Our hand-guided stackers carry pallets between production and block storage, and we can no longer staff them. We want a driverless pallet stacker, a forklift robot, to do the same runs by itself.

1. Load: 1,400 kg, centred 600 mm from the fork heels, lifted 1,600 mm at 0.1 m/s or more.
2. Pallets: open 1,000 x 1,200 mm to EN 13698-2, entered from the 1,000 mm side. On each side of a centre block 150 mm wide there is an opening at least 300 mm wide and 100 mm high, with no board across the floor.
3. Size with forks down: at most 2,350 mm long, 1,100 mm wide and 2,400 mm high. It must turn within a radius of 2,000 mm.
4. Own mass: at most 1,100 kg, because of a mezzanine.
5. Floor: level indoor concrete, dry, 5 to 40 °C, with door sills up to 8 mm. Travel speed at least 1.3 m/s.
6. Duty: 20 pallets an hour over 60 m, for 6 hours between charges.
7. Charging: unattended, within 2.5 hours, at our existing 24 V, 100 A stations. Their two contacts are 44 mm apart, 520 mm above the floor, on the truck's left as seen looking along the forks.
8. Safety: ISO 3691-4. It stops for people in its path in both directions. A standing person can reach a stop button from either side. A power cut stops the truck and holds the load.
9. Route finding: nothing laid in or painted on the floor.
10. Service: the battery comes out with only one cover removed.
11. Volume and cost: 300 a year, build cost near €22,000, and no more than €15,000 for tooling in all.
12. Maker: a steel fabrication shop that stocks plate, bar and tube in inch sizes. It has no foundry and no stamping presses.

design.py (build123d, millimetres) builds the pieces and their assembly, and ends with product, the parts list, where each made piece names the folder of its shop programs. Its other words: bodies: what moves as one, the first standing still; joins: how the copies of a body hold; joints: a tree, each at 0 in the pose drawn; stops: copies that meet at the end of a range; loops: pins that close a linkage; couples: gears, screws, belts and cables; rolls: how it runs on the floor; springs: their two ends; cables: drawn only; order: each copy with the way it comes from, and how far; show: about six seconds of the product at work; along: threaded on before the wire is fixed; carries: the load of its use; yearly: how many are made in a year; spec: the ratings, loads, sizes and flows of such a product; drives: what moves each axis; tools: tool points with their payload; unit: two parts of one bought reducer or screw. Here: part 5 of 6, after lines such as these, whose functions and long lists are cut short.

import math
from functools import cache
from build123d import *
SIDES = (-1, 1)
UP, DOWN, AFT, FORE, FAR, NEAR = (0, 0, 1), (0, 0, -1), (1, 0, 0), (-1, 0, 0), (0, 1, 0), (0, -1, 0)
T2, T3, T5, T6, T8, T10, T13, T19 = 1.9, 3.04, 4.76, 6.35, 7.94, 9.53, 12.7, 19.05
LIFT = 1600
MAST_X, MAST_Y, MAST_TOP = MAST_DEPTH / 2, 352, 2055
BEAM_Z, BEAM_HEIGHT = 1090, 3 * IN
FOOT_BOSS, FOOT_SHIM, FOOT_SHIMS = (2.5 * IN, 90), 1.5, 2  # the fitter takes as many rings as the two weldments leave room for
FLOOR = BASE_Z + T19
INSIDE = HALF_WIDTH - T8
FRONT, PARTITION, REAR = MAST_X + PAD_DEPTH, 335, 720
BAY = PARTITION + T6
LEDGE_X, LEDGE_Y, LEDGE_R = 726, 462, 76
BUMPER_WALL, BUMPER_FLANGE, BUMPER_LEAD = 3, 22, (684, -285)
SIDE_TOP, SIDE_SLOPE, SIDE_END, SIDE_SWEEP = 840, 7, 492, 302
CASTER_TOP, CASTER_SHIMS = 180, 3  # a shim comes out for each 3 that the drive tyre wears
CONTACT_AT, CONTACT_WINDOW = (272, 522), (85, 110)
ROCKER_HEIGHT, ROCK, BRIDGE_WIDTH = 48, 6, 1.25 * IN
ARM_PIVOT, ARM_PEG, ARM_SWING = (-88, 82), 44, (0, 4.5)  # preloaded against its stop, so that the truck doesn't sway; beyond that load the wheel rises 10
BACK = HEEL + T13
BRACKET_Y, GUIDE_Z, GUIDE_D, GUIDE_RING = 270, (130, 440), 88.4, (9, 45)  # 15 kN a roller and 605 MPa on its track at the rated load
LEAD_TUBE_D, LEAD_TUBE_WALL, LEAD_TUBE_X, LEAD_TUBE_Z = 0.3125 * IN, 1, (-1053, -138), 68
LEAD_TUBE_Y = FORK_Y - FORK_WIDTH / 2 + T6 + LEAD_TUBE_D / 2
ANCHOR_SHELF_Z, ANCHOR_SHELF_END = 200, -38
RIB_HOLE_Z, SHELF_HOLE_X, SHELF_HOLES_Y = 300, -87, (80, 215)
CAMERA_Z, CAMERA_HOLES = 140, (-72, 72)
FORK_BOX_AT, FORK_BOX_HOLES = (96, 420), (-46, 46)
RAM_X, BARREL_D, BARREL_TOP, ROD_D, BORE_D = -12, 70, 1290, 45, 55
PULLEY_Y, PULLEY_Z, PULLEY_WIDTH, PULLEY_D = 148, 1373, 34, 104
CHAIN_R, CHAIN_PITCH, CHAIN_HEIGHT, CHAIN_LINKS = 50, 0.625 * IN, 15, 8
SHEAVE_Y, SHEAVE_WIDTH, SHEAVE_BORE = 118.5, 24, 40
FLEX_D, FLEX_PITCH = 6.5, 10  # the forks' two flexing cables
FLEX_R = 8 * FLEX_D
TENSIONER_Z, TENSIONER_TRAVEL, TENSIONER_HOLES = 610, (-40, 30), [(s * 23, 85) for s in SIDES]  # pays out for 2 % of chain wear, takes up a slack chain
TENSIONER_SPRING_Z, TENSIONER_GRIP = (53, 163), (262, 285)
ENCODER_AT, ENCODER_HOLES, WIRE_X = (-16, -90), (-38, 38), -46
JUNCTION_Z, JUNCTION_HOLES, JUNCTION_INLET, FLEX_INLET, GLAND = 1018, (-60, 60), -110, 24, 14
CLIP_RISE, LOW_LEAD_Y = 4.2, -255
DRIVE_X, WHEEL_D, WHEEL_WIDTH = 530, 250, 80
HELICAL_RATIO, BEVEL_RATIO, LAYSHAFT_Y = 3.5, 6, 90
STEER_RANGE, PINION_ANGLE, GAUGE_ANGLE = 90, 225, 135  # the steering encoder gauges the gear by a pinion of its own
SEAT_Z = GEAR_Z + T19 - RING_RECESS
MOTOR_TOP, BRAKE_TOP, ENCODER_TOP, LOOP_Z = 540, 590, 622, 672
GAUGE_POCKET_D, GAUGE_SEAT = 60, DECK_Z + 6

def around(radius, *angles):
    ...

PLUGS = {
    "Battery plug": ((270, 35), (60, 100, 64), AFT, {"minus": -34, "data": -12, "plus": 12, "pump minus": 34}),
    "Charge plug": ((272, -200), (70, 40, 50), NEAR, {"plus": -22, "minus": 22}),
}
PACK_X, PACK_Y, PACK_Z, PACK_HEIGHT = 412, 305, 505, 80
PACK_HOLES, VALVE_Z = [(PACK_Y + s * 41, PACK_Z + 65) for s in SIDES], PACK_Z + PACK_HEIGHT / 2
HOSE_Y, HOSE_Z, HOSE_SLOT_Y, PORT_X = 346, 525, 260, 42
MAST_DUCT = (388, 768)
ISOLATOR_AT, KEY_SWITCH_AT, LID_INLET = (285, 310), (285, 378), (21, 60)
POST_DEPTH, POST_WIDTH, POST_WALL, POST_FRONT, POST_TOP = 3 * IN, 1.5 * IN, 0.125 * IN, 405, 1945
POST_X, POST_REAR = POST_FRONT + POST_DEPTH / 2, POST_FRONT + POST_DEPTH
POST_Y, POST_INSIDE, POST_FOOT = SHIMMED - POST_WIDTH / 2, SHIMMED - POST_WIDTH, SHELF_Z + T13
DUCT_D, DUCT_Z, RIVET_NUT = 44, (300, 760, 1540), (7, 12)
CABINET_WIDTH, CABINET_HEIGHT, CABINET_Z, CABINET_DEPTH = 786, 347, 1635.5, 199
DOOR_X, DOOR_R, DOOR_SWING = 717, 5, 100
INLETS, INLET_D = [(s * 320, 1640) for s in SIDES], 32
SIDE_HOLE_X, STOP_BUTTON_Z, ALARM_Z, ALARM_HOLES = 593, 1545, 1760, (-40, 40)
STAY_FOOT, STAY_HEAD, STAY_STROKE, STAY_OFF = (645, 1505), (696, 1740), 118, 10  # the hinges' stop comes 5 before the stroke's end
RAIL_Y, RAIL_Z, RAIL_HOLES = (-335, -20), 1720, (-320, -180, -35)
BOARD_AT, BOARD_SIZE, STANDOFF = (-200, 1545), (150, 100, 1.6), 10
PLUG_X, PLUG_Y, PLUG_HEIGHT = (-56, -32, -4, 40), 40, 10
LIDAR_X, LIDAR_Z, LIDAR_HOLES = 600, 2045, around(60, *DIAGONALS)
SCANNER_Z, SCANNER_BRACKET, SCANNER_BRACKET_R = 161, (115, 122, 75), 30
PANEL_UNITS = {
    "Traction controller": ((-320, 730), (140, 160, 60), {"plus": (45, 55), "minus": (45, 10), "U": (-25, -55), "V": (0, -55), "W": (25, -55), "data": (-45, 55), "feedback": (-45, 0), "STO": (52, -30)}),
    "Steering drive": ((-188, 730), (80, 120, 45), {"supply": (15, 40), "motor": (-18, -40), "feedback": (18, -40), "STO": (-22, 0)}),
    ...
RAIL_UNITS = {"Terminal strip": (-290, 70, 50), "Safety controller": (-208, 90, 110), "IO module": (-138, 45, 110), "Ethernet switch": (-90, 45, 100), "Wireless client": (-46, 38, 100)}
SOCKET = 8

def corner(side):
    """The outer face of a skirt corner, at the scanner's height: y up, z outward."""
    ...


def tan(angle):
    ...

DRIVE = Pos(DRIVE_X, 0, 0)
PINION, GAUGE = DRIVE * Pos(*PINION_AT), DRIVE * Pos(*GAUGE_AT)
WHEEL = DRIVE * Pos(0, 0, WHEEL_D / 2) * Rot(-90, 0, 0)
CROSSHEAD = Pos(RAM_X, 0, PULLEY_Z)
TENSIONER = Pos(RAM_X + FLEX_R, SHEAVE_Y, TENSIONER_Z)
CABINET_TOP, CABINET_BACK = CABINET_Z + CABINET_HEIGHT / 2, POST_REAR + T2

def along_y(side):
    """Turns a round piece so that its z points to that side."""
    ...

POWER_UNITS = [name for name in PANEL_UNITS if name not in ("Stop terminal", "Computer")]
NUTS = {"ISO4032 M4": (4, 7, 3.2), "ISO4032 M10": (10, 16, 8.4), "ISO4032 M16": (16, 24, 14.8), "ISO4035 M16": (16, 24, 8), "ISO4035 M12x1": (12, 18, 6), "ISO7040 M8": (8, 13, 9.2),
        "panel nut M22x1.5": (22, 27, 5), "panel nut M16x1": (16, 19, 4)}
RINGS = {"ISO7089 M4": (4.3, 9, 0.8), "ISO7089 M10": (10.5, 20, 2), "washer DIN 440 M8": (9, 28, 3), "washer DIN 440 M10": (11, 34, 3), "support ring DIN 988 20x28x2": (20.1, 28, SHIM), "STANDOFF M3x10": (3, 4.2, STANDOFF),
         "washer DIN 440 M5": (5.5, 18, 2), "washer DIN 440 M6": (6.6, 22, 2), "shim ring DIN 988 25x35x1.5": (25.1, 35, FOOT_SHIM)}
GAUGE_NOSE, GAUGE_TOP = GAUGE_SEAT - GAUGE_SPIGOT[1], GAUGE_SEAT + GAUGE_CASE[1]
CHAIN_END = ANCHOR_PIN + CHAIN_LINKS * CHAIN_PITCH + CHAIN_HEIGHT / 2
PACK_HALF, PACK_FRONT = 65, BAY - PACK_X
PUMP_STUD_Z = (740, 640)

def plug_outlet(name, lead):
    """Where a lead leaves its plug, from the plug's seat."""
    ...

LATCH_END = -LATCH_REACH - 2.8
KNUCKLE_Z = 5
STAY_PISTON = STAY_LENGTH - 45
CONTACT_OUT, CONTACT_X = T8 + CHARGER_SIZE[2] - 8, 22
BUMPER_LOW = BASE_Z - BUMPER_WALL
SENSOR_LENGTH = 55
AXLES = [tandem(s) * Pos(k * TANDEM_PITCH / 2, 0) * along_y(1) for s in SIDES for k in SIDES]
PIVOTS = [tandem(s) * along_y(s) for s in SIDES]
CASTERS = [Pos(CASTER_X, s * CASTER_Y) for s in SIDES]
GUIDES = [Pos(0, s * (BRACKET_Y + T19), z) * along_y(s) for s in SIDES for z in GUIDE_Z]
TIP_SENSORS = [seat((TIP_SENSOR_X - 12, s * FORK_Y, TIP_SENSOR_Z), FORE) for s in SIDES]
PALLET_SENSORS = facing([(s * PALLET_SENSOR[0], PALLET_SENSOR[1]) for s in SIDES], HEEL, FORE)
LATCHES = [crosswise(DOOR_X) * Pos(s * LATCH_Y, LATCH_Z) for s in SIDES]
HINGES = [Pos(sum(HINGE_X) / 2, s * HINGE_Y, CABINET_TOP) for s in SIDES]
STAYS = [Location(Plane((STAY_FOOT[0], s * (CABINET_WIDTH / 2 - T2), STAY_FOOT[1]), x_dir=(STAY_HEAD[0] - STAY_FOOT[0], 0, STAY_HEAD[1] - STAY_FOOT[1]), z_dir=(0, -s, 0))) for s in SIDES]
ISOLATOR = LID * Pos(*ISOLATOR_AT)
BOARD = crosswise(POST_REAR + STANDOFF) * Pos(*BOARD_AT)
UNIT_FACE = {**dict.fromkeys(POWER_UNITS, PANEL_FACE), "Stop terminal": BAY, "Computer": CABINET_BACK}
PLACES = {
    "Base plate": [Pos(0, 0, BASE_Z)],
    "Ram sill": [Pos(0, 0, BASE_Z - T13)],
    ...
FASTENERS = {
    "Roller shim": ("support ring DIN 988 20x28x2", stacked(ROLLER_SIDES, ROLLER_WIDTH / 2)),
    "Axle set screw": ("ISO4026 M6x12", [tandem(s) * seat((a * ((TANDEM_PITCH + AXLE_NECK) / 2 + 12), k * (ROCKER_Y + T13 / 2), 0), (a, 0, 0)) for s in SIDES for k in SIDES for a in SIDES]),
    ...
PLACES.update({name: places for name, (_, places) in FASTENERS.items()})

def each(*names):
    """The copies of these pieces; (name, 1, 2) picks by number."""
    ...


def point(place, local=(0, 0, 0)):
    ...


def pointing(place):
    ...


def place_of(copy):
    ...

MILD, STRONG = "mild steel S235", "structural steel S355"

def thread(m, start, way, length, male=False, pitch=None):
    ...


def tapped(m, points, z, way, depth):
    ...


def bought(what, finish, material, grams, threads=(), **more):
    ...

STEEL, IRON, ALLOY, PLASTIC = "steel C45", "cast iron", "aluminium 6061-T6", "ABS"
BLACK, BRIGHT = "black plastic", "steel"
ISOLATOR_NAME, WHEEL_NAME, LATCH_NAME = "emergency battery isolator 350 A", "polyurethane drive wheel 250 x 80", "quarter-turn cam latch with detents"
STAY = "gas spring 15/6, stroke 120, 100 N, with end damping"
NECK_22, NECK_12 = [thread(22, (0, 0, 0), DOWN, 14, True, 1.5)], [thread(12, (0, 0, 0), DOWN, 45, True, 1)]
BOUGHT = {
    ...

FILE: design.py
    "IO module": bought("CAN I/O module 24 V", "#777b80 plastic", PLASTIC, 200),
    "Ethernet switch": bought("Ethernet switch 24 V, 8 ports, PoE", "#25507a paint", ALLOY, 350),
    "Wireless client": bought("wireless client 24 V, two antenna sockets", BLACK, ALLOY, 300),
    "Antenna": bought("antenna 2.4 and 5 GHz, through-hole M16", BLACK, PLASTIC, 70, [thread(16, (0, 0, 0), DOWN, 14, True, 1)]),
    "DIN rail": bought("DIN rail 35 x 7.5", "zinc steel", MILD, 105),
    "Isolator": bought(ISOLATOR_NAME, BLACK, "bakelite", 420, [thread(22, (0, 0, 0), UP, 14, True, 1.5), thread(8, (0, 0, 24), UP, 16, True)]),
    "Isolator knob": bought(ISOLATOR_NAME + ", knob", "#8f3524 plastic", PLASTIC, 35, [thread(8, (0, 0, 26), UP, 14)]),
    "Key switch": bought("key switch 22 mm, 24 V", BLACK, PLASTIC, 45, NECK_22),
    "Lamp": bought("panel lamp 16 mm, 24 V", BLACK, PLASTIC, 12, [thread(16, (0, 0, 0), DOWN, 14, True, 1)]),
    "Button": bought("push button 22 mm, 24 V", BLACK, PLASTIC, 30, NECK_22),
    "Stop button": bought("emergency stop button 22 mm, two contacts", "#7a2019 plastic", PLASTIC, 45, NECK_22),
    "Screen": bought("touch screen 10 inch, 24 V 8 W", "#0c0f1c plastic", PLASTIC, 950),
    "Latch": bought(LATCH_NAME, "#35373b paint", "zinc", 110, NECK_22),
    "Latch handle": bought(LATCH_NAME, "#35373b paint", "zinc", 55, tapped(5, [(0, 0)], LATCH_END, UP, 11)),
    "Latch cam": bought("latch cam 36", "zinc steel", MILD, 18),
    **dict.fromkeys(("Cabinet leaf", "Door leaf"), bought("torque hinge 50 x 54, 3 Nm, opens 100 degrees", "#35373b paint", "zinc", 35)),
    "Stay pin": bought(STAY, "zinc steel", STEEL, 10, tapped(5, [(0, 0)], 0, UP, 10.1)),
    "Stay sleeve": bought(STAY, "black paint", MILD, 100),
    "Stay slide": bought(STAY, "chrome", STEEL, 55),
    "Door terminal": bought("terminal block 14 ways, 24 V, with cable clamp", "#777b80 plastic", "PA6", 70),
    "Rivet nut": bought("blind rivet nut M5, flush head", "zinc steel", MILD, 2, tapped(5, [(0, 0)], -RIVET_NUT[1], UP, RIVET_NUT[1] / 2)),
    "Cable clip": bought("self-adhesive cable clip 5", BLACK, "PA6", 1),
    "Window grommet": bought("edge grommet, cut to length", "black rubber", "rubber EPDM", 25),
    "Voice alarm": bought("voice alarm 24 V 3 W", BLACK, PLASTIC, 110, tapped(4, [(x, 0) for x in ALARM_HOLES], 0, UP, 9)),
    "Vent plug": bought("vent plug M16 with membrane", "#777b80 plastic", "PA6", 4, [thread(16, (0, 0, 0), DOWN, 10, True, 1)]),
    "Lidar": bought("navigation lidar 360 degrees, 24 V 10 W", BLACK, ALLOY, 900),
    "Post cap": bought("ribbed tube plug 76 x 38", "#2d3035 plastic", "HDPE", 20),
    **{name: bought(f"grommet {d}", "black rubber", "rubber EPDM", 3) for name, d in (("Lid grommet", 26), ("Inlet grommet", INLET_D), ("Duct grommet", INLET_D), ("Top grommet", 25), ("Stand grommet", 25), ("Floor grommet", 26), ("Post grommet", DUCT_D))},
}
for name, (what, _) in FASTENERS.items():
    BOUGHT[name] = {"bought": what}
    if what.startswith("panel nut"):
        BOUGHT[name] = bought(what, "nickel", "brass C360", NUTS[what][2], [thread(NUTS[what][0], (0, 0, 0), UP, NUTS[what][2], pitch=float(what.rpartition("x")[2]))])
    elif what[0].islower():
        BOUGHT[name] = bought(what, "zinc steel", STEEL, round((RINGS[what][1] ** 2 - RINGS[what][0] ** 2) * math.pi / 4 * RINGS[what][2] * 0.00785))

BODIES = {
    "frame": [],
    "turret": each("Steering gear", "Slewing outer ring", "Gearbox housing", "Layshaft bearing outer", "Taper cup", "Wheel seal", "Traction stator", "Motor bearing outer", "Brake magnet", "Motor encoder",
                   "Gearbox screw", "Outer ring screw", "Striker screw", "Motor screw", "Brake screw", "Motor encoder screw", "Loop bracket"),
    "drive wheel": each("Wheel shaft", "Taper cone", "Drive rim", "Drive tyre", "Wheel screw"),
    "layshaft": each("Layshaft", "Layshaft bearing inner"),
    "traction rotor": each("Traction rotor", "Input pinion", "Input washer", "Input screw", "Motor bearing inner", "Brake disc"),
    "pinion": each("Planetary output", "Steering pinion", "Pinion washer", "Pinion screw"),
    "encoder pinion": each("Encoder shaft", "Encoder pinion", "Encoder set screw"),
    "servo rotor": each("Servo rotor", "Planetary input", "Collar screw"),
    "ram": each("Cylinder rod", "Piston seal", "Crosshead", "Crosshead screw", "Pulley bearing inner", "Pulley spacer", "Pulley guard", "Pulley hood", "Sheave hood", "Guard washer", "Guard screw"),
    "sheave": each("Cable sheave"),
    "tensioner": each("Tensioner rod"),
    "door": each("Cabinet door", "Screen", "Screen stud", "Screen nut", "Lamp", "Lamp nut", "Button", "Door nut", "Latch", "Door clinch nut", "Door leaf", ("Hinge screw", 5, 6, 7, 8),
                 "Door terminal", "Terminal stud", "Terminal nut", "Stay stud", ("Stay pin", 3, 4)),
    "carriage": each("Carriage plate", "Carriage rim", "Anchor shelf", "Roller bracket", "Switch flag", "Guide stub", "Guide head", "Guide screw", "Fork", "Fork stiffener", "Lead tube", "Sensor lug", "Fork sensor",
                     "Fork sensor nut", "Camera", "Fork box", "Carriage unit screw", "Wire end", *[(n, 1, 2) for n in ("Chain anchor", "Chain end", "Anchor top nut", "Anchor nut", "Anchor lock nut")]),
}
JOINTS = []
TRAVEL_HEIGHT = 150  # the forks' lift while the truck travels


def hinge(name, on, moves, place, **more):
    JOINTS.append({"name": name, "type": "hinge", "on": on, "moves": moves, "at": point(place), "axis": pointing(place), **more})


hinge("steer", "frame", "turret", DRIVE * Pos(0, 0, SEAT_Z + 24), range=[-STEER_RANGE, STEER_RANGE])  # the striker meets its stop screws 5 degrees further
hinge("traction", "turret", "drive wheel", WHEEL)
hinge("layshaft", "turret", "layshaft", DRIVE * Pos(0, LAYSHAFT_Y, 240))
hinge("traction rotor", "turret", "traction rotor", DRIVE * Pos(0, 0, 420))
hinge("pinion", "frame", "pinion", PINION * Pos(0, 0, 350))
hinge("encoder pinion", "frame", "encoder pinion", GAUGE * Pos(0, 0, GAUGE_SEAT + 12))
hinge("servo rotor", "frame", "servo rotor", PINION * Pos(0, 0, 520))
JOINTS.append({"name": "lift", "type": "slide", "on": "frame", "moves": "carriage", "at": [0, 0, GUIDE_Z[0]], "axis": UP, "range": [0, LIFT]})
JOINTS.append({"name": "ram", "type": "slide", "on": "frame", "moves": "ram", "at": [RAM_X, 0, BARREL_TOP], "axis": UP, "range": [0, LIFT / 2]})
hinge("sheave", "ram", "sheave", PLACES["Cable sheave"][0])
JOINTS.append({"name": "tensioner", "type": "slide", "on": "frame", "moves": "tensioner", "at": point(TENSIONER, (0, 0, TENSIONER_SPRING_Z[0])), "axis": UP, "range": list(TENSIONER_TRAVEL), "holds_by": "load"})
hinge("door", "frame", "door", HINGES[0] * Pos(0, 0, KNUCKLE_Z) * along_y(-1), range=[0, DOOR_SWING], after={"latch 1": 90, "latch 2": 90}, holds_by=["Stay sleeve-1", "Stay slide-1"])  # the gas springs give 12 to 15 N m against the door's 10, and the hinges' friction holds it on the way
for k in (1, 2):
    BODIES[f"latch {k}"] = each(("Latch handle", k), ("Latch cam", k), ("Cam washer", k), ("Cam screw", k))
    BODIES[f"stay sleeve {k}"], BODIES[f"stay slide {k}"] = each(("Stay sleeve", k)), each(("Stay slide", k))
    hinge(f"stay {k}", "frame", f"stay slide {k}", STAYS[k - 1] * Pos(0, 0, STAY_OFF))
    JOINTS.append({"name": f"stay slide {k}", "type": "slide", "on": f"stay slide {k}", "moves": f"stay sleeve {k}", "at": point(STAYS[k - 1], (STAY_PISTON, 0, STAY_OFF)),
                   "axis": pointing(STAYS[k - 1] * Rot(0, 90, 0)), "range": [0, STAY_STROKE]})
    hinge(f"latch {k}", "door", f"latch {k}", LATCHES[k - 1], range=[0, 90], holds_by=[f"Latch-{k}", f"Latch handle-{k}"])
    pair, four = (2 * k - 1, 2 * k), range(4 * k - 3, 4 * k + 1)
    BODIES[f"pulley {k}"] = each(("Chain pulley", k), ("Pulley bearing outer", k), ("Circlip", k))
    BODIES[f"tandem {k}"] = each(("Rocker", *pair), ("Roller axle", *pair), ("Roller spacer", *pair), ("Roller shim", *four), ("Roller bearing inner", *four), ("Axle set screw", *four))
    BODIES[f"caster {k}"], BODIES[f"caster arm {k}"], BODIES[f"caster wheel {k}"] = each(("Caster fork", k), ("Caster spring", k)), each(("Caster arm", k)), each(("Caster wheel", k))
    hinge(f"pulley {k}", "ram", f"pulley {k}", CROSSHEAD * Pos(0, SIDES[k - 1] * PULLEY_Y) * along_y(1))
    hinge(f"tandem {k}", "frame", f"tandem {k}", PIVOTS[k - 1], range=[-ROCK, ROCK], after={"lift": TRAVEL_HEIGHT}, holds_by="load")  # level on a level floor; it rocks as one roller climbs a 10 sill, with the forks off the legs
    hinge(f"caster {k}", "frame", f"caster {k}", CASTERS[k - 1] * Pos(0, 0, 152))
    hinge(f"caster arm {k}", f"caster {k}", f"caster arm {k}", CASTERS[k - 1] * Pos(ARM_PIVOT[0], 0, ARM_PIVOT[1]) * along_y(-1), range=list(ARM_SWING), holds_by="load")
    hinge(f"caster wheel {k}", f"caster arm {k}", f"caster wheel {k}", PLACES["Caster wheel"][k - 1])
for k in range(1, 5):
    BODIES[f"load roller {k}"] = each(("Load roller", k), ("Roller bearing outer", 2 * k - 1, 2 * k))
    BODIES[f"guide roller {k}"] = each(("Guide ring", k))
    hinge(f"load roller {k}", f"tandem {(k + 1) // 2}", f"load roller {k}", AXLES[k - 1])
    hinge(f"guide roller {k}", "carriage", f"guide roller {k}", GUIDES[k - 1] * Pos(0, 0, sum(GUIDE_RING) / 2))


def joined(how, first, *others):
    """Joins each copy of the first piece to its share of the copies of the others."""
    mine = each(first)
    pairs = []
    for other in others:
        theirs = each(other)
        count = max(len(mine), len(theirs))
        pairs += [[mine[k * len(mine) // count], theirs[k * len(theirs) // count], how] for k in range(count)]
    return pairs


SIDE_PLATES = ("Near side plate", "Far side plate")
JOINS = [
    *joined("weld", "Base plate", "Ram sill", "Leg", "Bulkhead", "Partition", "Drive web", "Foot block", *SIDE_PLATES),
    *joined("weld", "Leg", "Leg cheek", "Bulkhead", "Partition"),
    *joined("weld", "Leg bridge", "Leg cheek"),
    *joined("weld", "Bulkhead", "Foot block", "Mast stay", *SIDE_PLATES),
    *joined("weld", "Partition", "Drive web", "Caster shelf", "Mast stay", *SIDE_PLATES),
    *joined("weld", "Caster shelf", "Drive web"),
    *[pair for k, plate in enumerate(SIDE_PLATES, 1) for pair in joined("weld", plate, ("Caster shelf", k), ("Mast stay", k), ("Lid ledge", k))],
    *joined("weld", "Near side plate", "Charging box"),
    *joined("weld", "Upright", "Cross beam", "Lower tie", "Mast pad", "Foot boss"),
    *joined("weld", ("Upright", 1), "Switch plate"),
    *joined("weld", "Cross beam", "Anchor lug", "Saddle"),
    *joined("weld", ("Pulley guard", 1), "Pulley hood"),
    *joined("weld", ("Pulley guard", 2), "Sheave hood"),
    *joined("weld", "Carriage plate", "Carriage rim", "Anchor shelf", "Roller bracket", "Fork", "Fork stiffener"),
    *joined("weld", "Anchor shelf", "Roller bracket", ("Fork stiffener", 2, 3)),
    *joined("weld", "Fork", "Fork stiffener", "Roller bracket", "Lead tube", "Sensor lug"),
    *joined("weld", "Roller bracket", "Guide stub"),
    *joined("weld", ("Roller bracket", 1), "Switch flag"),
    *joined("weld", "Post", "Lower cross tube", "Upper cross tube", "Back plate"),
    *joined("weld", "Back plate", "Lower cross tube", "Upper cross tube"),
    *joined("weld", "Post", ("Sleeve", *range(1, 9))),
    *joined("weld", "Upper cross tube", ("Sleeve", 9, 10)),
    *joined("weld", "Cabinet", "Cabinet side"),
    *joined("weld", "Lidar tube", "Lidar bracket", "Lidar plate"),
    *joined("press", "Load roller", "Roller bearing outer"),
    *joined("press", "Crosshead", "Pulley bearing inner"),
    *joined("press", "Chain pulley", "Pulley bearing outer"),
    *joined("snap", "Chain pulley", "Circlip"),
    *joined("clamp", "Servo rotor", "Planetary input"),
    *joined("press", "Post", "Post cap"),  # its ribs grip the tube; drawn smooth
    *joined("crimp", "Post", "Rivet nut"),
    *joined("glue", "Cover", "Nut strip"),
    *joined("glue", ("Upright", 1), ("Cable clip", 1, 2, 3)),
    *joined("glue", "Bulkhead", ("Cable clip", 4, 5, 6, 7)),
    *joined("press", "Skirt", "Skirt clinch nut"),
    *joined("press", "Lid", "Lid clinch nut"),
    *joined("press", "Cabinet", "Standoff", "Cabinet clinch nut"),
    *joined("press", "Cabinet door", "Screen stud", "Terminal stud", "Stay stud", "Door clinch nut"),
    *joined("snap", "Base plate", "Floor grommet"),
    *joined("snap", "Partition", "Window grommet", "Duct grommet"),
    *joined("snap", "Post", "Post grommet"),
    *joined("snap", "Cabinet", "Inlet grommet", "Top grommet"),
    *joined("snap", "Lid", "Lid grommet"),
    *joined("snap", "Lidar bracket", "Stand grommet"),
    *joined("snap", "DIN rail", *RAIL_UNITS),
]


def put(way, travel, *names):
    return [{"put": each(*names), "from": list(way), "travel": travel}]


def along(*names, travel=70, back=False):
    """Each copy comes in along its own z; those that come the same way share a step."""
    steps = []
    for name in names:
        ways = {}
        for copy in each(name):
            ways.setdefault(tuple(-v if back else v for v in pointing(place_of(copy))), []).append(copy)
        steps += [{"put": copies, "from": list(way), "travel": travel} for way, copies in ways.items()]
    return steps


def first(*names):
    return [{"put": each(*names)}]


def group(name, steps, way=None, travel=None, **move):
    """Built aside, then put in."""
    return [{"group": name, "steps": steps}, {"put": ["@" + name], **(move or {"from": list(way), "travel": travel})}]


def anchor_steps(*numbers):
    steps = []
    for k in numbers:
        steps += group(f"anchor {k}", first(("Chain anchor", k), ("Chain end", k)) + put(DOWN, 120, ("Anchor top nut", k)), UP, 115)
    return steps + along(("Anchor nut", *numbers), ("Anchor lock nut", *numbers), travel=90 if 1 in numbers else 35)


def tandem_steps(k):
    steps = first(("Rocker", 2 * k - 1)) + put(FAR, 110, ("Roller axle", 2 * k - 1, 2 * k))
    for n in (2 * k - 1, 2 * k):
        far, near = (put(way, 30, ("Roller bearing inner", b), ("Roller bearing outer", b)) for way, b in ((FAR, 2 * n - 1), (NEAR, 2 * n)))
        roller = first(("Load roller", n)) + near + put(FAR, 60, ("Roller spacer", n)) + far
        steps += put(FAR, 100, ("Roller shim", 2 * n)) + group(f"roller {n}", roller, FAR, 100) + put(FAR, 20, ("Roller shim", 2 * n - 1))
    return group(f"tandem {k}", steps + put(FAR, 20, ("Rocker", 2 * k)) + along(("Axle set screw", *range(4 * k - 3, 4 * k + 1)), travel=20), DOWN, 100)


def pulley_steps(k):
    out = (0, SIDES[k - 1], 0)
    pulley = first(("Chain pulley", k)) + put(out, 40, ("Pulley bearing inner", k), ("Pulley bearing outer", k)) + put(out, 15, ("Circlip", k))
    return group(f"pulley {k}", pulley, out, 50) + put(out, 20, ("Pulley spacer", k)) + group(f"guard {k}", first(("Pulley guard", k)) + put(UP, 40, ("Pulley hood", "Sheave hood")[k - 1]), out, 70)


def fork_steps(k):
    fork = first(("Fork", k)) + put(DOWN, 70, ("Lead tube", k)) + put(DOWN, 500, ("Fork stiffener", 2 * k - 1, 2 * k), ("Sensor lug", k))
    return group(f"fork {k}", fork, DOWN, 500)


CHASSIS_STEPS = [
    *first("Base plate"), *put(UP, 80, "Leg"), *put(DOWN, 30, "Ram sill"), *put(UP, 90, "Leg cheek"), *put(UP, 30, "Leg bridge"), *put(UP, 80, "Bulkhead"), *put(UP, 80, "Foot block"), *put(UP, 80, "Partition"),
    *put(UP, 140, "Mast stay"), *put(UP, 800, "Drive web"), *put(AFT, 400, "Caster shelf"),
    *put(NEAR, 50, "Near side plate"), *put(FAR, 50, "Far side plate"), *put(UP, 60, "Lid ledge"), *put(NEAR, 50, "Charging box"),
    *along("Floor grommet", "Window grommet", "Duct grommet", ("Cable clip", 4, 5, 6, 7), travel=30)]
MAST_STEPS = [
    *first("Cross beam"), *put(FORE, 60, "Anchor lug", "Saddle"), *put(FORE, 60, "Upright"), *put(AFT, 60, "Lower tie", "Mast pad", "Switch plate"), *put(DOWN, 130, "Foot boss"),
    *along("Bonding washer", "Bonding screw", ("Cable clip", 1, 2, 3))]
CARRIAGE_STEPS = [
    *first("Carriage plate"), *fork_steps(1), *fork_steps(2), *put(AFT, 80, "Roller bracket"), *put(AFT, 160, "Anchor shelf"), *put(AFT, 20, "Switch flag"), *put(AFT, 60, "Carriage rim"),
    *along("Guide stub", "Guide ring", "Guide head", "Guide screw"),
    *along("Fork sensor", travel=50, back=True), *along(("Fork sensor nut", 1, 2), travel=18), *along(("Fork sensor nut", 3, 4)), *put(DOWN, 30, "Wire end"), *anchor_steps(1, 2),
    *put(AFT, 80, "Camera", "Fork box"), *along("Carriage unit screw")]
DRIVE_STEPS = [
    *first("Steering gear"), *put(DOWN, 40, "Gearbox housing", "Layshaft", "Wheel shaft", "Layshaft bearing inner", "Layshaft bearing outer", "Taper cone", "Taper cup", "Wheel seal"),
    *along("Gearbox screw", travel=35), *put(NEAR, 200, "Drive rim", "Drive tyre"), *along("Wheel screw"), *put(UP, 30, "Slewing outer ring", "Slewing inner ring"), *along("Outer ring screw", "Striker screw"),
    *group("deck", [*first("Drive deck"), *along("Steering stop screw"), *along("Steering switch", back=True), *along("Steering switch nut"),
                    *put(UP, 60, "Steering encoder", "Encoder shaft"), *along("Steering encoder screw")], UP, 40), *along("Inner ring screw"),
    *put(DOWN, 80, "Encoder pinion"), *along("Encoder set screw", travel=20),
    *group("motor", [*first("Traction stator", "Traction rotor", "Motor bearing inner", "Motor bearing outer"), *put(DOWN, 40, "Input pinion"), *along("Input washer", "Input screw")], UP, 140),
    *along("Motor screw", travel=260),
    *put(UP, 100, "Brake magnet", "Brake disc"), *put(UP, 40, "Loop bracket"), *along("Brake screw"), *put(UP, 90, "Motor encoder"), *along("Motor encoder screw"),
    *put(UP, 110, "Planetary case", "Planetary output", "Planetary input"), *along("Planetary screw"), *put(DOWN, 70, "Steering pinion"), *along("Pinion washer", "Pinion screw"),
    *put(UP, 50, "Servo stator", "Servo rotor"), *along("Servo screw", "Collar screw")]
CABINET_STEPS = [
    *first("Cabinet"), *put(NEAR, 20, ("Cabinet side", 1)), *put(FAR, 20, ("Cabinet side", 2)), *along("Standoff", travel=20, back=True),
    *along("Cabinet clinch nut", "Inlet grommet", "Top grommet", travel=20), *along("Voice alarm", "Alarm screw", "Stop button", "Stop button nut", "Vent plug", "Vent nut", travel=45)]
DOOR_STEPS = [
    *first("Cabinet door"), *along("Screen stud", "Terminal stud", "Stay stud", travel=20, back=True), *along("Door clinch nut", travel=15), *put(FORE, 50, "Screen", "Door terminal"),
    *along("Screen nut", "Terminal nut", "Lamp", "Button"),
    *put(AFT, 70, "Latch", "Latch handle"), *along("Lamp nut", "Door nut"),
    *put(FORE, 30, "Latch cam"), *along("Cam washer", "Cam screw"),
    *[step for k in (1, 2) for step in put(pointing(STAYS[k - 1]), 20, ("Stay sleeve", k), ("Stay slide", k), ("Stay pin", k, k + 2))]]
ORDER = [
    *CHASSIS_STEPS, *tandem_steps(1), *tandem_steps(2), *along("Pivot pin", travel=130), *along("Pivot washer", "Pivot screw", travel=30),
    *[step for n in range(CASTER_SHIMS, 0, -1) for step in put(DOWN, 160, ("Caster shim", n, n + CASTER_SHIMS))],
    *[step for k in (1, 2) for step in put(DOWN, 160, *[(f"Caster {part}", k) for part in ("plate", "fork", "arm", "spring", "wheel")])], *along("Caster screw", travel=170),
    *put(UP, 40, "Pivot block"), *along("Pivot block bolt", travel=130), *group("mast", MAST_STEPS, UP, 800),
    *[step for n in range(1, FOOT_SHIMS + 1) for step in put(UP, 90, ("Foot shim", 2 * n - 1, 2 * n))], *along("Foot pin", "Pin lock bolt", travel=80),
    {"put": each("Zone switch"), "path": [[0, 70, 0], [-120, 0, 0]]}, *along("Zone switch screw"), *put(FORE, 60, "Tensioner housing", "Tensioner rod", "Tensioner spring"), *along("Tensioner screw"),
    *[{"put": each(("Mast screw", 2 * k - 1, 2 * k)), "path": [[40, 0, 0], [0, -120 * s, 0], [0, 0, 200]]} for k, s in enumerate(SIDES, 1)],
    {"put": each("Cylinder barrel", "Cylinder rod", "Piston seal", "Rod seal", "Rod wiper"), "path": [[0, 0, 15], [-150, 0, 0]]}, *put(FORE, 130, "U bolt"), *along("U bolt nut"),
    *along("Ram foot washer", "Ram foot screw", travel=30), *put(UP, 60, "Height encoder"), *along("Height encoder screw"),
    *group("carriage", CARRIAGE_STEPS, UP, 2050), *anchor_steps(3, 4),
    *group("crosshead", [*first("Crosshead"), *put(FAR, 70, "Cable sheave"), *pulley_steps(1), *pulley_steps(2), *along("Guard washer", "Guard screw")], UP, 760), *along("Crosshead screw", travel=90),
    *put(UP, 30, "Top tie"), *along("Top tie screw"),
    *group("gantry", [*first("Back plate"), *put(NEAR, 40, ("Post", 1)), *put(FAR, 40, ("Post", 2)), *put(FORE, 100, "Lower cross tube", "Upper cross tube"), *along("Sleeve", travel=45), *along("Post cap"),
                      *along("Post grommet", "Rivet nut", "Blanking screw", travel=20)], UP, 720),
    *put(AFT, 100, ("Side shim", 1, 2, 3, 4)), *along("Post bolt", "Post nut"), *put(AFT, 320, "Pack manifold", "Pack tank", "Pack pump", "Pack motor", "Lowering valve"),
    {"put": each("Pack screw"), "path": [[-40, 0, 0], [0, -100, 0], [0, 0, 400]]},
    *group("contacts", [*first("Contact plate"), *put(NEAR, 70, "Contact bar"), *along("Contact nut")], path=[[0, 200, 0], [0, 0, 480]]), *along("Contact screw"),
    *put(AFT, 60, "Stop terminal"), *along("Stop terminal screw"),
    *group("drive", DRIVE_STEPS, path=[[10, 0, 0], [0, 0, 380], [450, 0, 0]]), *along("Deck screw"),
    *group("panel", [*first("Power panel"), *put(AFT, 30, *POWER_UNITS), *along("Power unit screw")], path=[[30, 0, 0], [0, 0, 100], [400, 0, 0]]), *along("Panel screw"),
    *group("skirt", [*first("Skirt"), *along("Skirt clinch nut", travel=15)], AFT, 260), *put(AFT, 240, ("Side shim", 5, 6)), *along("Skirt screw", "Skirt side screw", "Earth screw", "Reflector screw"),
    *[step for k, s in enumerate(SIDES, 1) for step in group(
        f"scanner {k}", [*first(("Scanner bracket", k)), *put(pointing(corner(s)), 90, ("Scanner", k)), *along(("Scanner screw", 2 * k - 1, 2 * k))], pointing(corner(s)), 90)],
    *along("Scanner bracket screw", travel=20), *put(AFT, 680, "Contact edge", "Edge rail"), *along("Contact edge screw", travel=20),
    *group("lid", [*first("Lid"), *along("Lid grommet", "Lid clinch nut", travel=20), *along("Isolator", back=True), *along("Isolator nut", "Isolator knob", "Key switch", "Key switch nut")],
           path=[[0, 0, 30], [0, -950, 0]], turn={"at": [FRONT + 2, 0, SIDE_TOP], "axis": NEAR, "angle": 50}), *along("Lid screw"),
    *group("shield", [*first("Shield"), *put(AFT, 60, "Junction box"), *along("Junction screw")], path=[[0, 0, 70], [40, 0, 0], [0, 0, 380], [60, 0, 0]]), *along("Shield screw", travel=20),
    *group("cabinet", CABINET_STEPS, AFT, 40), *along("Cabinet screw"), *put(AFT, 220, "DIN rail"), *along("Rail screw"),
    *put(AFT, 220, *RAIL_UNITS, "Computer", "Relay board"), *along("Computer screw", "Board screw"),
    *group("door", DOOR_STEPS, path=[[0, 0, 14], [100, 0, 0]]), *put(UP, 20, "Cabinet leaf", "Door leaf"), *along("Hinge screw", "Stay screw"),
    *group("lidar stand", [*first("Lidar bracket"), *put(UP, 20, "Lidar tube"), *put(UP, 20, "Lidar plate"), *along("Stand grommet", "Antenna", "Antenna nut")], UP, 90), *along("Stand bolt", "Stand nut"), *put(UP, 30, "Lidar"), *along("Lidar screw"),
    *group("cover", [*first("Cover"), *along("Nut strip", travel=20, back=True), *along("Pocket plate", "Pocket screw", "Pocket washer", "Pocket nut", travel=20)], path=[[0, 0, 50], [300, 0, 0]]),
    *put(UP, 320, "Cover lug"), *along("Lug screw", "Cover screw"),
    # The battery goes in last, and comes out the same way with only the hatch off
    {"put": each("Battery"), "path": [[-15, 0, 0], [0, 0, 880], [35, 0, 0], [0, -800, 0]]}, *along("Battery screw", travel=25), *put(UP, 420, *PLUGS),
    {"put": each("Hatch"), "path": [[0, 0, 100], [500, 0, 0]]}, *along("Hatch screw")]

# Supply and wiring.
# 24 V battery rail, 300 A fuse, 50 mm2: battery plug, fuse, isolator, main contactor, second contactor (350 A each), then the traction controller (250 A peak) and the pump contactor (140 A, 35 mm2).
# While the pump runs the traction controller is held to 100 A, so that with steering and electronics the rail never carries more than 300 A.
# 24 V switched rail, from behind both contactors through a 60 A fuse in the distribution block: steering drive (40 A peak, 6 mm2).
# 24 V auxiliary rail, from the isolator through a 15 A fuse in the distribution block: converter, which the key switch turns on, and both drives' logic and precharge.
# 24 V electronics rail, 10 A, from the converter through the distribution block and the harness to the terminal strip: computer, rail units, screen, sensors and relay board (4.1 A).
# Traction motor: three 16 mm2 leads from the traction controller, by the loop over the steering axis. Its encoder has one cable to that controller, and a screened one to the safety controller.
# Steering servo and its encoder: two cables from the steering drive. Steering switches and contact edge: distribution block, harness, terminal strip, safety controller.
# Steering encoder: a screened cable of its own, up the far post to the safety controller, which also feeds it. The steering switches check its reading at home and at both limits.
# Pump motor: pump contactor, and back to the battery plug.
# Stop circuit, two channels. The safety controller's outputs hold the board's relays, whose contacts go by a cable of their own, with no live 24 V in it, to the stop terminal.
# Channel A (K1) feeds the main contactor, input A of both drives' safe torque off (STO), and the plus of brake (1.7 A), pump contactor and lowering valve.
# Channel B (K2, K3) feeds the second contactor and input B of both STO, and closes the return of brake, pump contactor and lowering valve.
# So either channel alone takes torque and supply from the drives, stops the pump, shuts the valve and lets the brake fall in; STO acts before the contactors part, which spares their contacts.
# Diodes on the board shut every freewheel path past the brake's suppressor, so that the brake falls in as fast whatever the I/O module orders, and keep the coils' kick off the STO inputs.
# A loop through the three relays' break contacts and both contactors' mirror contacts must be closed before the safety controller starts again.
# The safety controller reads scanners, stop buttons, contact edge, steering angle and switches, the traction motor's speed and direction, both zone switches and both fork-tip sensors.
# It sizes the scanners' fields by speed and turns them by the steering angle. It stops the truck for a blocked fork tip, and above 0.3 m/s forks first, out of the low zone or steered over 30 degrees.
# Docking is forks first, and mutes only the fork-tip sensors. The fields are off only in recovery by the key switch, at 0.03 m/s, from which the laden truck stops within 4 mm.
# Fork sensors: fork box, a flexing cable over the sheave, tensioner, junction box, which also takes height encoder and zone switches.
# From there, up the far post: the safety signals to the safety controller, and 24 V and CAN to the terminal strip. CAN (both drives, battery, height encoder, junction box) ends at the computer.
# Camera: screened Cat 5e of its own all the way to the Ethernet switch, which also feeds it; the flexing length over the sheave lies between two M12 X-coded couplers.
# Lidar: Ethernet switch. Antennas: two coaxial leads to the wireless client. Screen: computer. Alarms, and lamps and buttons by the door's terminal: I/O module, which also orders pump, valve and brake.
# Charging contacts: the battery's charge plug, dead until docked, 100 A in 25 mm2.


def way(body, d, *corners):
    """Points and directions along straight runs whose corners are rounded to 3.3 diameters."""
    corners = [Vector(*c) for c in corners]
    runs = [(b - a).normalized() for a, b in zip(corners, corners[1:])]
    marks = [(corners[0], runs[0])]
    for at, u, v in zip(corners[1:], runs, runs[1:]):
        back = 3.3 * d * tan(u.get_angle(v) / 2)
        marks += [(at - u * back, u), (at + v * back, v)]
    return [[body, [round(c, 2) for c in p], [round(c, 4) for c in u]] for p, u in marks + [(corners[-1], runs[-1])]]


def cable(d, *corners, body="frame", colour="black"):
    return {"d": d, "finish": f"{colour} rubber", "through": way(body, d, *corners)}


def port(name, socket):
    (y, z), (_, _, depth), sockets = PANEL_UNITS[name]
    return (UNIT_FACE[name] + depth + SOCKET, y + sockets[socket][0], z + sockets[socket][1])


def rail_port(name, row, offset=0):
    y, _, depth = RAIL_UNITS[name]
    return (CABINET_BACK + depth + SOCKET, y + offset, RAIL_Z + 28 * row)


def into(socket, x):
    """The last two corners of a cable that comes to a rearward socket from x."""
    return (x, *socket[1:]), socket


def out_of(socket, x):
    return into(socket, x)[::-1]


def jumper(d, start, end, x, colour="black", body="frame"):
    return cable(d, *out_of(start, x), *into(end, x), body=body, colour=colour)


def battery_lead(lead, reach, plug="Battery plug"):
    """The first two corners of a lead from one of the battery's plugs."""
    return [point(PLACES[plug][0], plug_outlet(plug, lead) + Vector(PLUGS[plug][2]) * length) for length in (SOCKET, reach)]


def over_pulley(r, y, front):
    """From the carriage up and over the crosshead."""
    return [["carriage", [RAM_X - r, y, front], UP], *[["ram", [RAM_X - x, y, PULLEY_Z + z], [z / r, 0, x / r]] for x, z in around(r, 0, 45, 90, 135, 180)]]


def chain(y):
    rear = ["frame", [RAM_X + CHAIN_R, y, BEAM_Z + BEAM_HEIGHT + CHAIN_END], DOWN]
    return {"d": CHAIN_HEIGHT, "finish": "blackened steel", "through": [*over_pulley(CHAIN_R, y, ANCHOR_SHELF_Z + T19 + CHAIN_END), rear]}


def flex_lead(side, colour):
    """Over the sheave to the tensioner, then in a slack loop to the junction box."""
    x, aside, (low, high) = RAM_X + FLEX_R, side * FLEX_PITCH / 2, (TENSIONER_Z + z for z in TENSIONER_GRIP)
    y, out, sag = SHEAVE_Y + aside, low - 14 - 0.4 * aside, low - 100 - aside
    grip = way("tensioner", FLEX_D, (x, y, high), (x, y, out), (x, y - 36, out - 36), (x, y - 36, out - 48))
    loop = way("frame", FLEX_D, (x, y - 36, sag + 28), (x, y - 36, sag), (x, FLEX_INLET - aside, sag), (x, FLEX_INLET - aside, JUNCTION_Z), (FRONT - GLAND, FLEX_INLET - aside, JUNCTION_Z))
    return {"d": FLEX_D, "finish": f"{colour} rubber", "through": over_pulley(FLEX_R, y, FORK_BOX_AT[1] + 35 + GLAND) + grip + loop}


def up_the_post(side, lane, low, inlet, reach):
    """In by a hole of the post, out by its top one, and through the cabinet's back as far as reach."""
    x, wall, (y, z) = POST_X + lane, POST_INSIDE + POST_WALL / 2, (at + 5.5 * k for at, k in zip(INLETS[side > 0], inlet))
    rise = POST_Y - wall
    return [(x, side * (wall - 26), low - 26), (x, side * POST_Y, low + rise), (x, side * POST_Y, DUCT_Z[2] - rise), (x, side * (wall - 40), DUCT_Z[2] + 40), (x, y, z), (reach, y, z)]


def mast_lead(d, k, inlet, socket, x, colour="black"):
    """From the junction box through the lid, round the battery's way out and up the far post."""
    front, y, z, (duct_y, duct_z) = FRONT + 23, LID_INLET[1] + 6.5 * k, 800 - 7 * k, MAST_DUCT
    return cable(d, (front, y, JUNCTION_Z - 44 - GLAND), (front, y, z), (front, duct_y, z), (PARTITION - 60, duct_y, duct_z - 7 * k), (BAY + 25, duct_y, duct_z - 7 * k),
                 (POST_X - 4 + 7.5 * k - 35, duct_y - 4, DUCT_Z[1] - 30 - 7 * k), *up_the_post(1, 6.5 * (k - 1), DUCT_Z[1], inlet, x), *into(socket, x), colour=colour)


def from_turret(d, turret, *corners):
    return {"d": d, "finish": "black rubber", "through": way("turret", d, *turret, (DRIVE_X - 10, turret[-1][1], LOOP_Z + 8), (DRIVE_X - 10, turret[-1][1], LOOP_Z + 40)) + way("frame", d, *corners)}


def drive_loop(d, start, y, socket, z):
    """Over the loop bracket to the steering axis, then in a free bow, which takes the twist, to the traction controller."""
    turret = way("turret", d, start, (start[0], start[1], LOOP_Z), (DRIVE_X, y, LOOP_Z), (DRIVE_X, y, LOOP_Z + 40))
    return {"d": d, "finish": "orange rubber", "through": turret + way("frame", d, (DRIVE_X - 20, socket[1] + 35, z), (DRIVE_X - 20, socket[1], z), *into(socket, DRIVE_X - 20))}


def door_lead(d, corners, socket, x):
    """Up the door to its hinges, then in a hanging loop, which pays out as the door opens, to the socket."""
    top, y, low = CABINET_TOP - 28, socket[1] - 62, CABINET_Z - 65
    door = way("door", d, *corners, (*corners[-1][:2], top), (DOOR_X - 50, y, top), (DOOR_X - 50, y, top - 36))
    return {"d": d, "finish": "black rubber", "through": door + way("frame", d, (x, y, low + 40), (x, y, low), (x, socket[1], low), *into(socket, x))}

def fork_lead(y, z, socket, *corners):
    """Up through the anchor shelf at y, across at z and into the fork box."""
    x, box_y = SHELF_HOLE_X, FORK_BOX_AT[0] + socket
    return cable(4, *corners, (x, y, 172), (x, y, z), (x, box_y, z), (x, box_y, FORK_BOX_AT[1] - 35 - SOCKET), body="carriage")


TC, DB, ST, SC = "Traction controller", "Distribution block", "Stop terminal", "Safety controller"
SWITCH_IN, SWITCH_OUT = (point(ISOLATOR, (s * 15, -35 - SOCKET, -35)) for s in SIDES)
PUMP_PLUS, PUMP_MINUS = ((PACK_X + 64 + SOCKET, PACK_Y, z) for z in PUMP_STUD_Z)
VALVE_PLUG = (PACK_X + PACK_HALF + 34, PACK_Y - 28, VALVE_Z + 38)
SERVO_PLUGS = [point(PINION, (0, -29 - SOCKET, z)) for z in (578, 545)]
BOARD_PLUGS = [point(BOARD, (x, PLUG_Y, BOARD_SIZE[2] + PLUG_HEIGHT)) for x in PLUG_X]
JUNCTION_IN = lambda dy, dz: [(66, JUNCTION_INLET + dy, JUNCTION_Z + dz), (FRONT - GLAND, JUNCTION_INLET + dy, JUNCTION_Z + dz)]
ZONE_PLUGS = [point(place, (8, -18 - SOCKET, 10)) for place in PLACES["Zone switch"]]
TERMINAL, ON_MAST, ON_BULKHEAD = PLACES["Door terminal"][0], MAST_X + CLIP_RISE, FRONT - CLIP_RISE
CABLES = [
    # The two leaf chains, drawn round between their end links
    *[chain(s * PULLEY_Y) for s in SIDES],
    # The forks' sensor cable and Ethernet cable, and the draw wire
    flex_lead(1, "black"),
    flex_lead(-1, "green"),
    {"d": 1, "finish": "steel", "through": [["frame", [WIRE_X, ENCODER_AT[1], FLOOR + 82], UP], ["carriage", [WIRE_X, ENCODER_AT[1], ANCHOR_SHELF_Z - 6], UP]]},
    cable(16, (BAY - 20, HOSE_Y, HOSE_Z), (150, HOSE_Y, HOSE_Z), (60, 186, HOSE_Z), (PORT_X, 0, 330), (PORT_X, 0, 150)),
    # Battery rail
    cable(13, *battery_lead("plus", 142), *into(port("Main fuse", "in"), 442), colour="red"),
    cable(13, *out_of(port("Main fuse", "out"), 448), (448, 120, 835), (SWITCH_IN[0], 205, SWITCH_IN[2] + 8), SWITCH_IN, colour="red"),
    cable(13, SWITCH_OUT, (SWITCH_OUT[0], 228, SWITCH_OUT[2]), (476, 180, 825), *into(port("Main contactor", "in"), 476), colour="red"),
    jumper(13, port("Main contactor", "out"), port("Second contactor", "in"), 472, "red"),
    jumper(13, port("Second contactor", "out"), port(TC, "plus"), 488, "red"),
    jumper(11, port("Second contactor", "out"), port("Pump contactor", "in"), 466, "red"),
    jumper(11, port("Pump contactor", "out"), PUMP_PLUS, 525, "red"),
    cable(11, *battery_lead("pump minus", 90), (440, 150, 590), (525, 210, 625), *into(PUMP_MINUS, 525)),
    cable(13, *battery_lead("minus", 125), (436, -70, 640), (462, -130, 670), *into(port(TC, "minus"), 462)),
    *[cable(10, *battery_lead(lead, 50, "Charge plug"), (x, -330, CONTACT_AT[1] + 75), (x, -385, CONTACT_AT[1] + 38), (x, 20 - INSIDE, CONTACT_AT[1] + 38), colour=colour)
      for lead, x, colour in (("plus", CONTACT_AT[0] - CONTACT_X, "red"), ("minus", CONTACT_AT[0] + CONTACT_X, "black"))],
    cable(5, *battery_lead("data", 122), (422, 8, 660), *into(port(DB, "battery"), 422)),
    # Auxiliary and electronics rails
    jumper(7, port("Main contactor", "in"), port(DB, "plus"), 455, "red"),
    jumper(7, port("Second contactor", "out"), port(DB, "switched"), 462, "red"),
    jumper(7, port(TC, "minus"), port(DB, "minus"), 446),
    jumper(8, port(DB, "steering"), port("Steering drive", "supply"), 434),
    jumper(6, port(DB, "converter"), port("Converter", "in"), 425),
    jumper(6, port(DB, "24 V"), port("Converter", "out"), 423),
    jumper(6, port(DB, "traction"), port(TC, "data"), 470),
    cable(4, point(PLACES["Key switch"][0], (0, 0, -36)), point(PLACES["Key switch"][0], (0, 0, -85)), (440, 215, 800), *into(port(DB, "key"), 432)),
    # Drive
    *[drive_loop(9, (DRIVE_X + 92, 20 * k, 530 + SOCKET), 10 * k, port(TC, phase), 790 - 12 * k) for k, phase in zip((-1, 0, 1), "UVW")],
    from_turret(6, [(DRIVE_X, 9, ENCODER_TOP + 5), (DRIVE_X, 9, 640)], (495, port(TC, "feedback")[1] + 35, 812), (495, port(TC, "feedback")[1], 812), *into(port(TC, "feedback"), 495)),
    from_turret(6, [(DRIVE_X, -9, ENCODER_TOP + 5), (DRIVE_X, -9, 640)], (490, -200, 824), (470, -330, 824), (POST_X + 7, -350, DUCT_Z[1] - 40),
                *up_the_post(-1, 7, DUCT_Z[1], (1, 1), 640), *into(rail_port(SC, 0, 25), 640)),
    cable(8, SERVO_PLUGS[0], (SERVO_PLUGS[0][0], -215, SERVO_PLUGS[0][2]), (436, -215, 620), *into(port("Steering drive", "motor"), 436)),
    cable(6, SERVO_PLUGS[1], (SERVO_PLUGS[1][0], -205, SERVO_PLUGS[1][2]), (440, -185, 560), *into(port("Steering drive", "feedback"), 440)),
    *[cable(4, point(place, (0, 0, -SENSOR_LENGTH)), point(place, (0, 0, -SENSOR_LENGTH - 30)), (432, y, 480), (432, y / 2, 630), *into(port(DB, "switches"), 420))
      for place, y in zip(PLACES["Steering switch"], (70, -20, -80))],
    cable(6, point(GAUGE, (0, 0, GAUGE_TOP + SOCKET)), point(GAUGE, (0, 0, 470)), (505, 215, 470), (505, 215, 400), (505, 384, 400), (505, 384, DUCT_Z[0] - 6), (POST_X + 6.5, 384, DUCT_Z[0] - 6),
          *up_the_post(1, 6.5, DUCT_Z[0] + 6, (0, 0), 623)[1:], *into(rail_port(SC, 1, 10), 623)),
    cable(5, (LEDGE_X + 20, BUMPER_LEAD[1], BUMPER_LOW), (LEDGE_X + 5, BUMPER_LEAD[1], BUMPER_LOW - 6), (*BUMPER_LEAD, BUMPER_LOW - 6), (*BUMPER_LEAD, 230), (470, -260, 400), (455, -240, 620), *into(port(DB, "edge"), 455)),
    # Stop circuit
    cable(8, BOARD_PLUGS[3], (590, *BOARD_PLUGS[3][1:]), *up_the_post(-1, -1, DUCT_Z[1], (1, -1), 590)[::-1], (POST_X - 1, -350, 660), *into(port(ST, "cabinet"), POST_X - 1)),
    *[cable(4, *out_of(port(ST, socket), x), (x, -225, z), (x, port(name, pin)[1], z), *into(port(name, pin), x + 12))
      for socket, pin, x, z, names in (("coils", "coil", 430, 612, ("Main contactor", "Second contactor", "Pump contactor")), ("mirrors", "mirror", 436, 620, ("Main contactor", "Second contactor"))) for name in names],
    *[jumper(4, port(ST, "STO"), port(name, "STO"), 434) for name in (TC, "Steering drive")],
    from_turret(5, [(DRIVE_X + 50, 0, BRAKE_TOP + SOCKET), (DRIVE_X + 50, 0, 648), (DRIVE_X, 0, 648)], (525, -150, 790), (525, -250, 700), (470, -310, 600), *into(port(ST, "brake"), 470)),
    cable(5, *out_of(port(ST, "valve"), 424), (424, -225, 606), (424, 190, 606), (VALVE_PLUG[0], VALVE_PLUG[1] - 55, 625), (*VALVE_PLUG[:2], 612), VALVE_PLUG),
    # Mast and carriage
    mast_lead(6, -1, (-1, 1), rail_port("Terminal strip", -1, 15), 644),
    mast_lead(6, 1, (-1, -1), rail_port(SC, 1, 25), 637),
    mast_lead(FLEX_D, 0, (1, 1), rail_port("Ethernet switch", -1, 10), 651, "green"),
    cable(4, ZONE_PLUGS[1], (ZONE_PLUGS[1][0], ZONE_PLUGS[1][1], 1800), (ON_MAST, ZONE_PLUGS[1][1], 1760), (ON_MAST, ZONE_PLUGS[1][1], 1230), (ON_MAST + T19, ZONE_PLUGS[1][1], 1180), (ON_MAST + T19, ZONE_PLUGS[1][1], 1070), *JUNCTION_IN(-4, 3)),
    cable(4, ZONE_PLUGS[0], (*ZONE_PLUGS[0][:2], 350), (ON_BULKHEAD, LOW_LEAD_Y, 350), (ON_BULKHEAD, LOW_LEAD_Y, 740), (66, -220, 980), *JUNCTION_IN(-3, -3)),
    cable(5, (ENCODER_AT[0] + 37 + SOCKET, ENCODER_AT[1], FLOOR + 45), (ON_BULKHEAD, ENCODER_AT[1], FLOOR + 45), (ON_BULKHEAD, ENCODER_AT[1], 740), (66, JUNCTION_INLET + 3, 900), *JUNCTION_IN(3, 0)),
    *[fork_lead(s * (SHELF_HOLES_Y[0] + 5), 270, 6 + 18 * s, point(sensor, (0, 0, -SENSOR_LENGTH)), point(sensor, (0, 0, -SENSOR_LENGTH - 20)),
                *[(x, s * LEAD_TUBE_Y, LEAD_TUBE_Z) for x in (LEAD_TUBE_X[0] - 25, BACK + 12)], (BACK + 12, s * LEAD_TUBE_Y, 110)) for s, sensor in zip(SIDES, TIP_SENSORS)],
    *[fork_lead(s * SHELF_HOLES_Y[1], RIB_HOLE_Z, 6 + 6 * s, point(sensor, (0, 0, -SENSOR_LENGTH)), point(sensor, (0, 0, -SENSOR_LENGTH - 20)), (-40, s * SHELF_HOLES_Y[1], 150), (SHELF_HOLE_X, s * SHELF_HOLES_Y[1], 145))
      for s, sensor in zip(SIDES, PALLET_SENSORS)],
    cable(5, (SHELF_HOLE_X, 48, CAMERA_Z + 17 + SOCKET), (SHELF_HOLE_X, 48, 176), (SHELF_HOLE_X, 77, 190), (SHELF_HOLE_X, FORK_BOX_AT[0] - 24, FORK_BOX_AT[1] - 35 - SOCKET), body="carriage", colour="green"),
    # Harness and scanner cables, inside the posts
    cable(10, *out_of(port(DB, "harness"), 440), (POST_X - 10, -200, 700), *up_the_post(-1, -10, DUCT_Z[1], (-1, 1), 580), *into(rail_port("Terminal strip", 0, -20), 580)),
    *[cable(6, point(corner(s), (0, -35, 4)), point(corner(s), (0, -35, -35)), point(corner(s), (0, 60, -35)), (POST_X + 13, s * 384, SCANNER_Z + 60),
            *up_the_post(s, 13, DUCT_Z[0], (s, -1), 630), *into(rail_port(SC, -1, 25 * s), 630)) for s in SIDES],
    # Cabinet
    cable(7, (LIDAR_X, 0, LIDAR_Z - 10), (LIDAR_X, 0, 1785), (628, -45, 1770), *into(rail_port("Ethernet switch", 1), 628)),
    *[cable(5, point(place, (0, 0, -22)), point(place, (0, 0, -50)), (LIDAR_X, s * 6.5, CABINET_TOP + 35), (LIDAR_X, s * 6.5, 1775), (615, s * 6.5 - 20, 1745), *into(rail_port("Wireless client", -1, 8 * s), 615))
      for s, place in zip(SIDES, PLACES["Antenna"])],
    *[jumper(4, rail_port("Terminal strip", 1, 20), socket, 618) for socket in (*[rail_port(name, 1, -8) for name in list(RAIL_UNITS)[1:]], port("Computer", "supply"))],
    *[jumper(5, rail_port("Ethernet switch", 0), socket, 624) for socket in (port("Computer", "network"), rail_port("Wireless client", 0), rail_port("Safety controller", 0))],
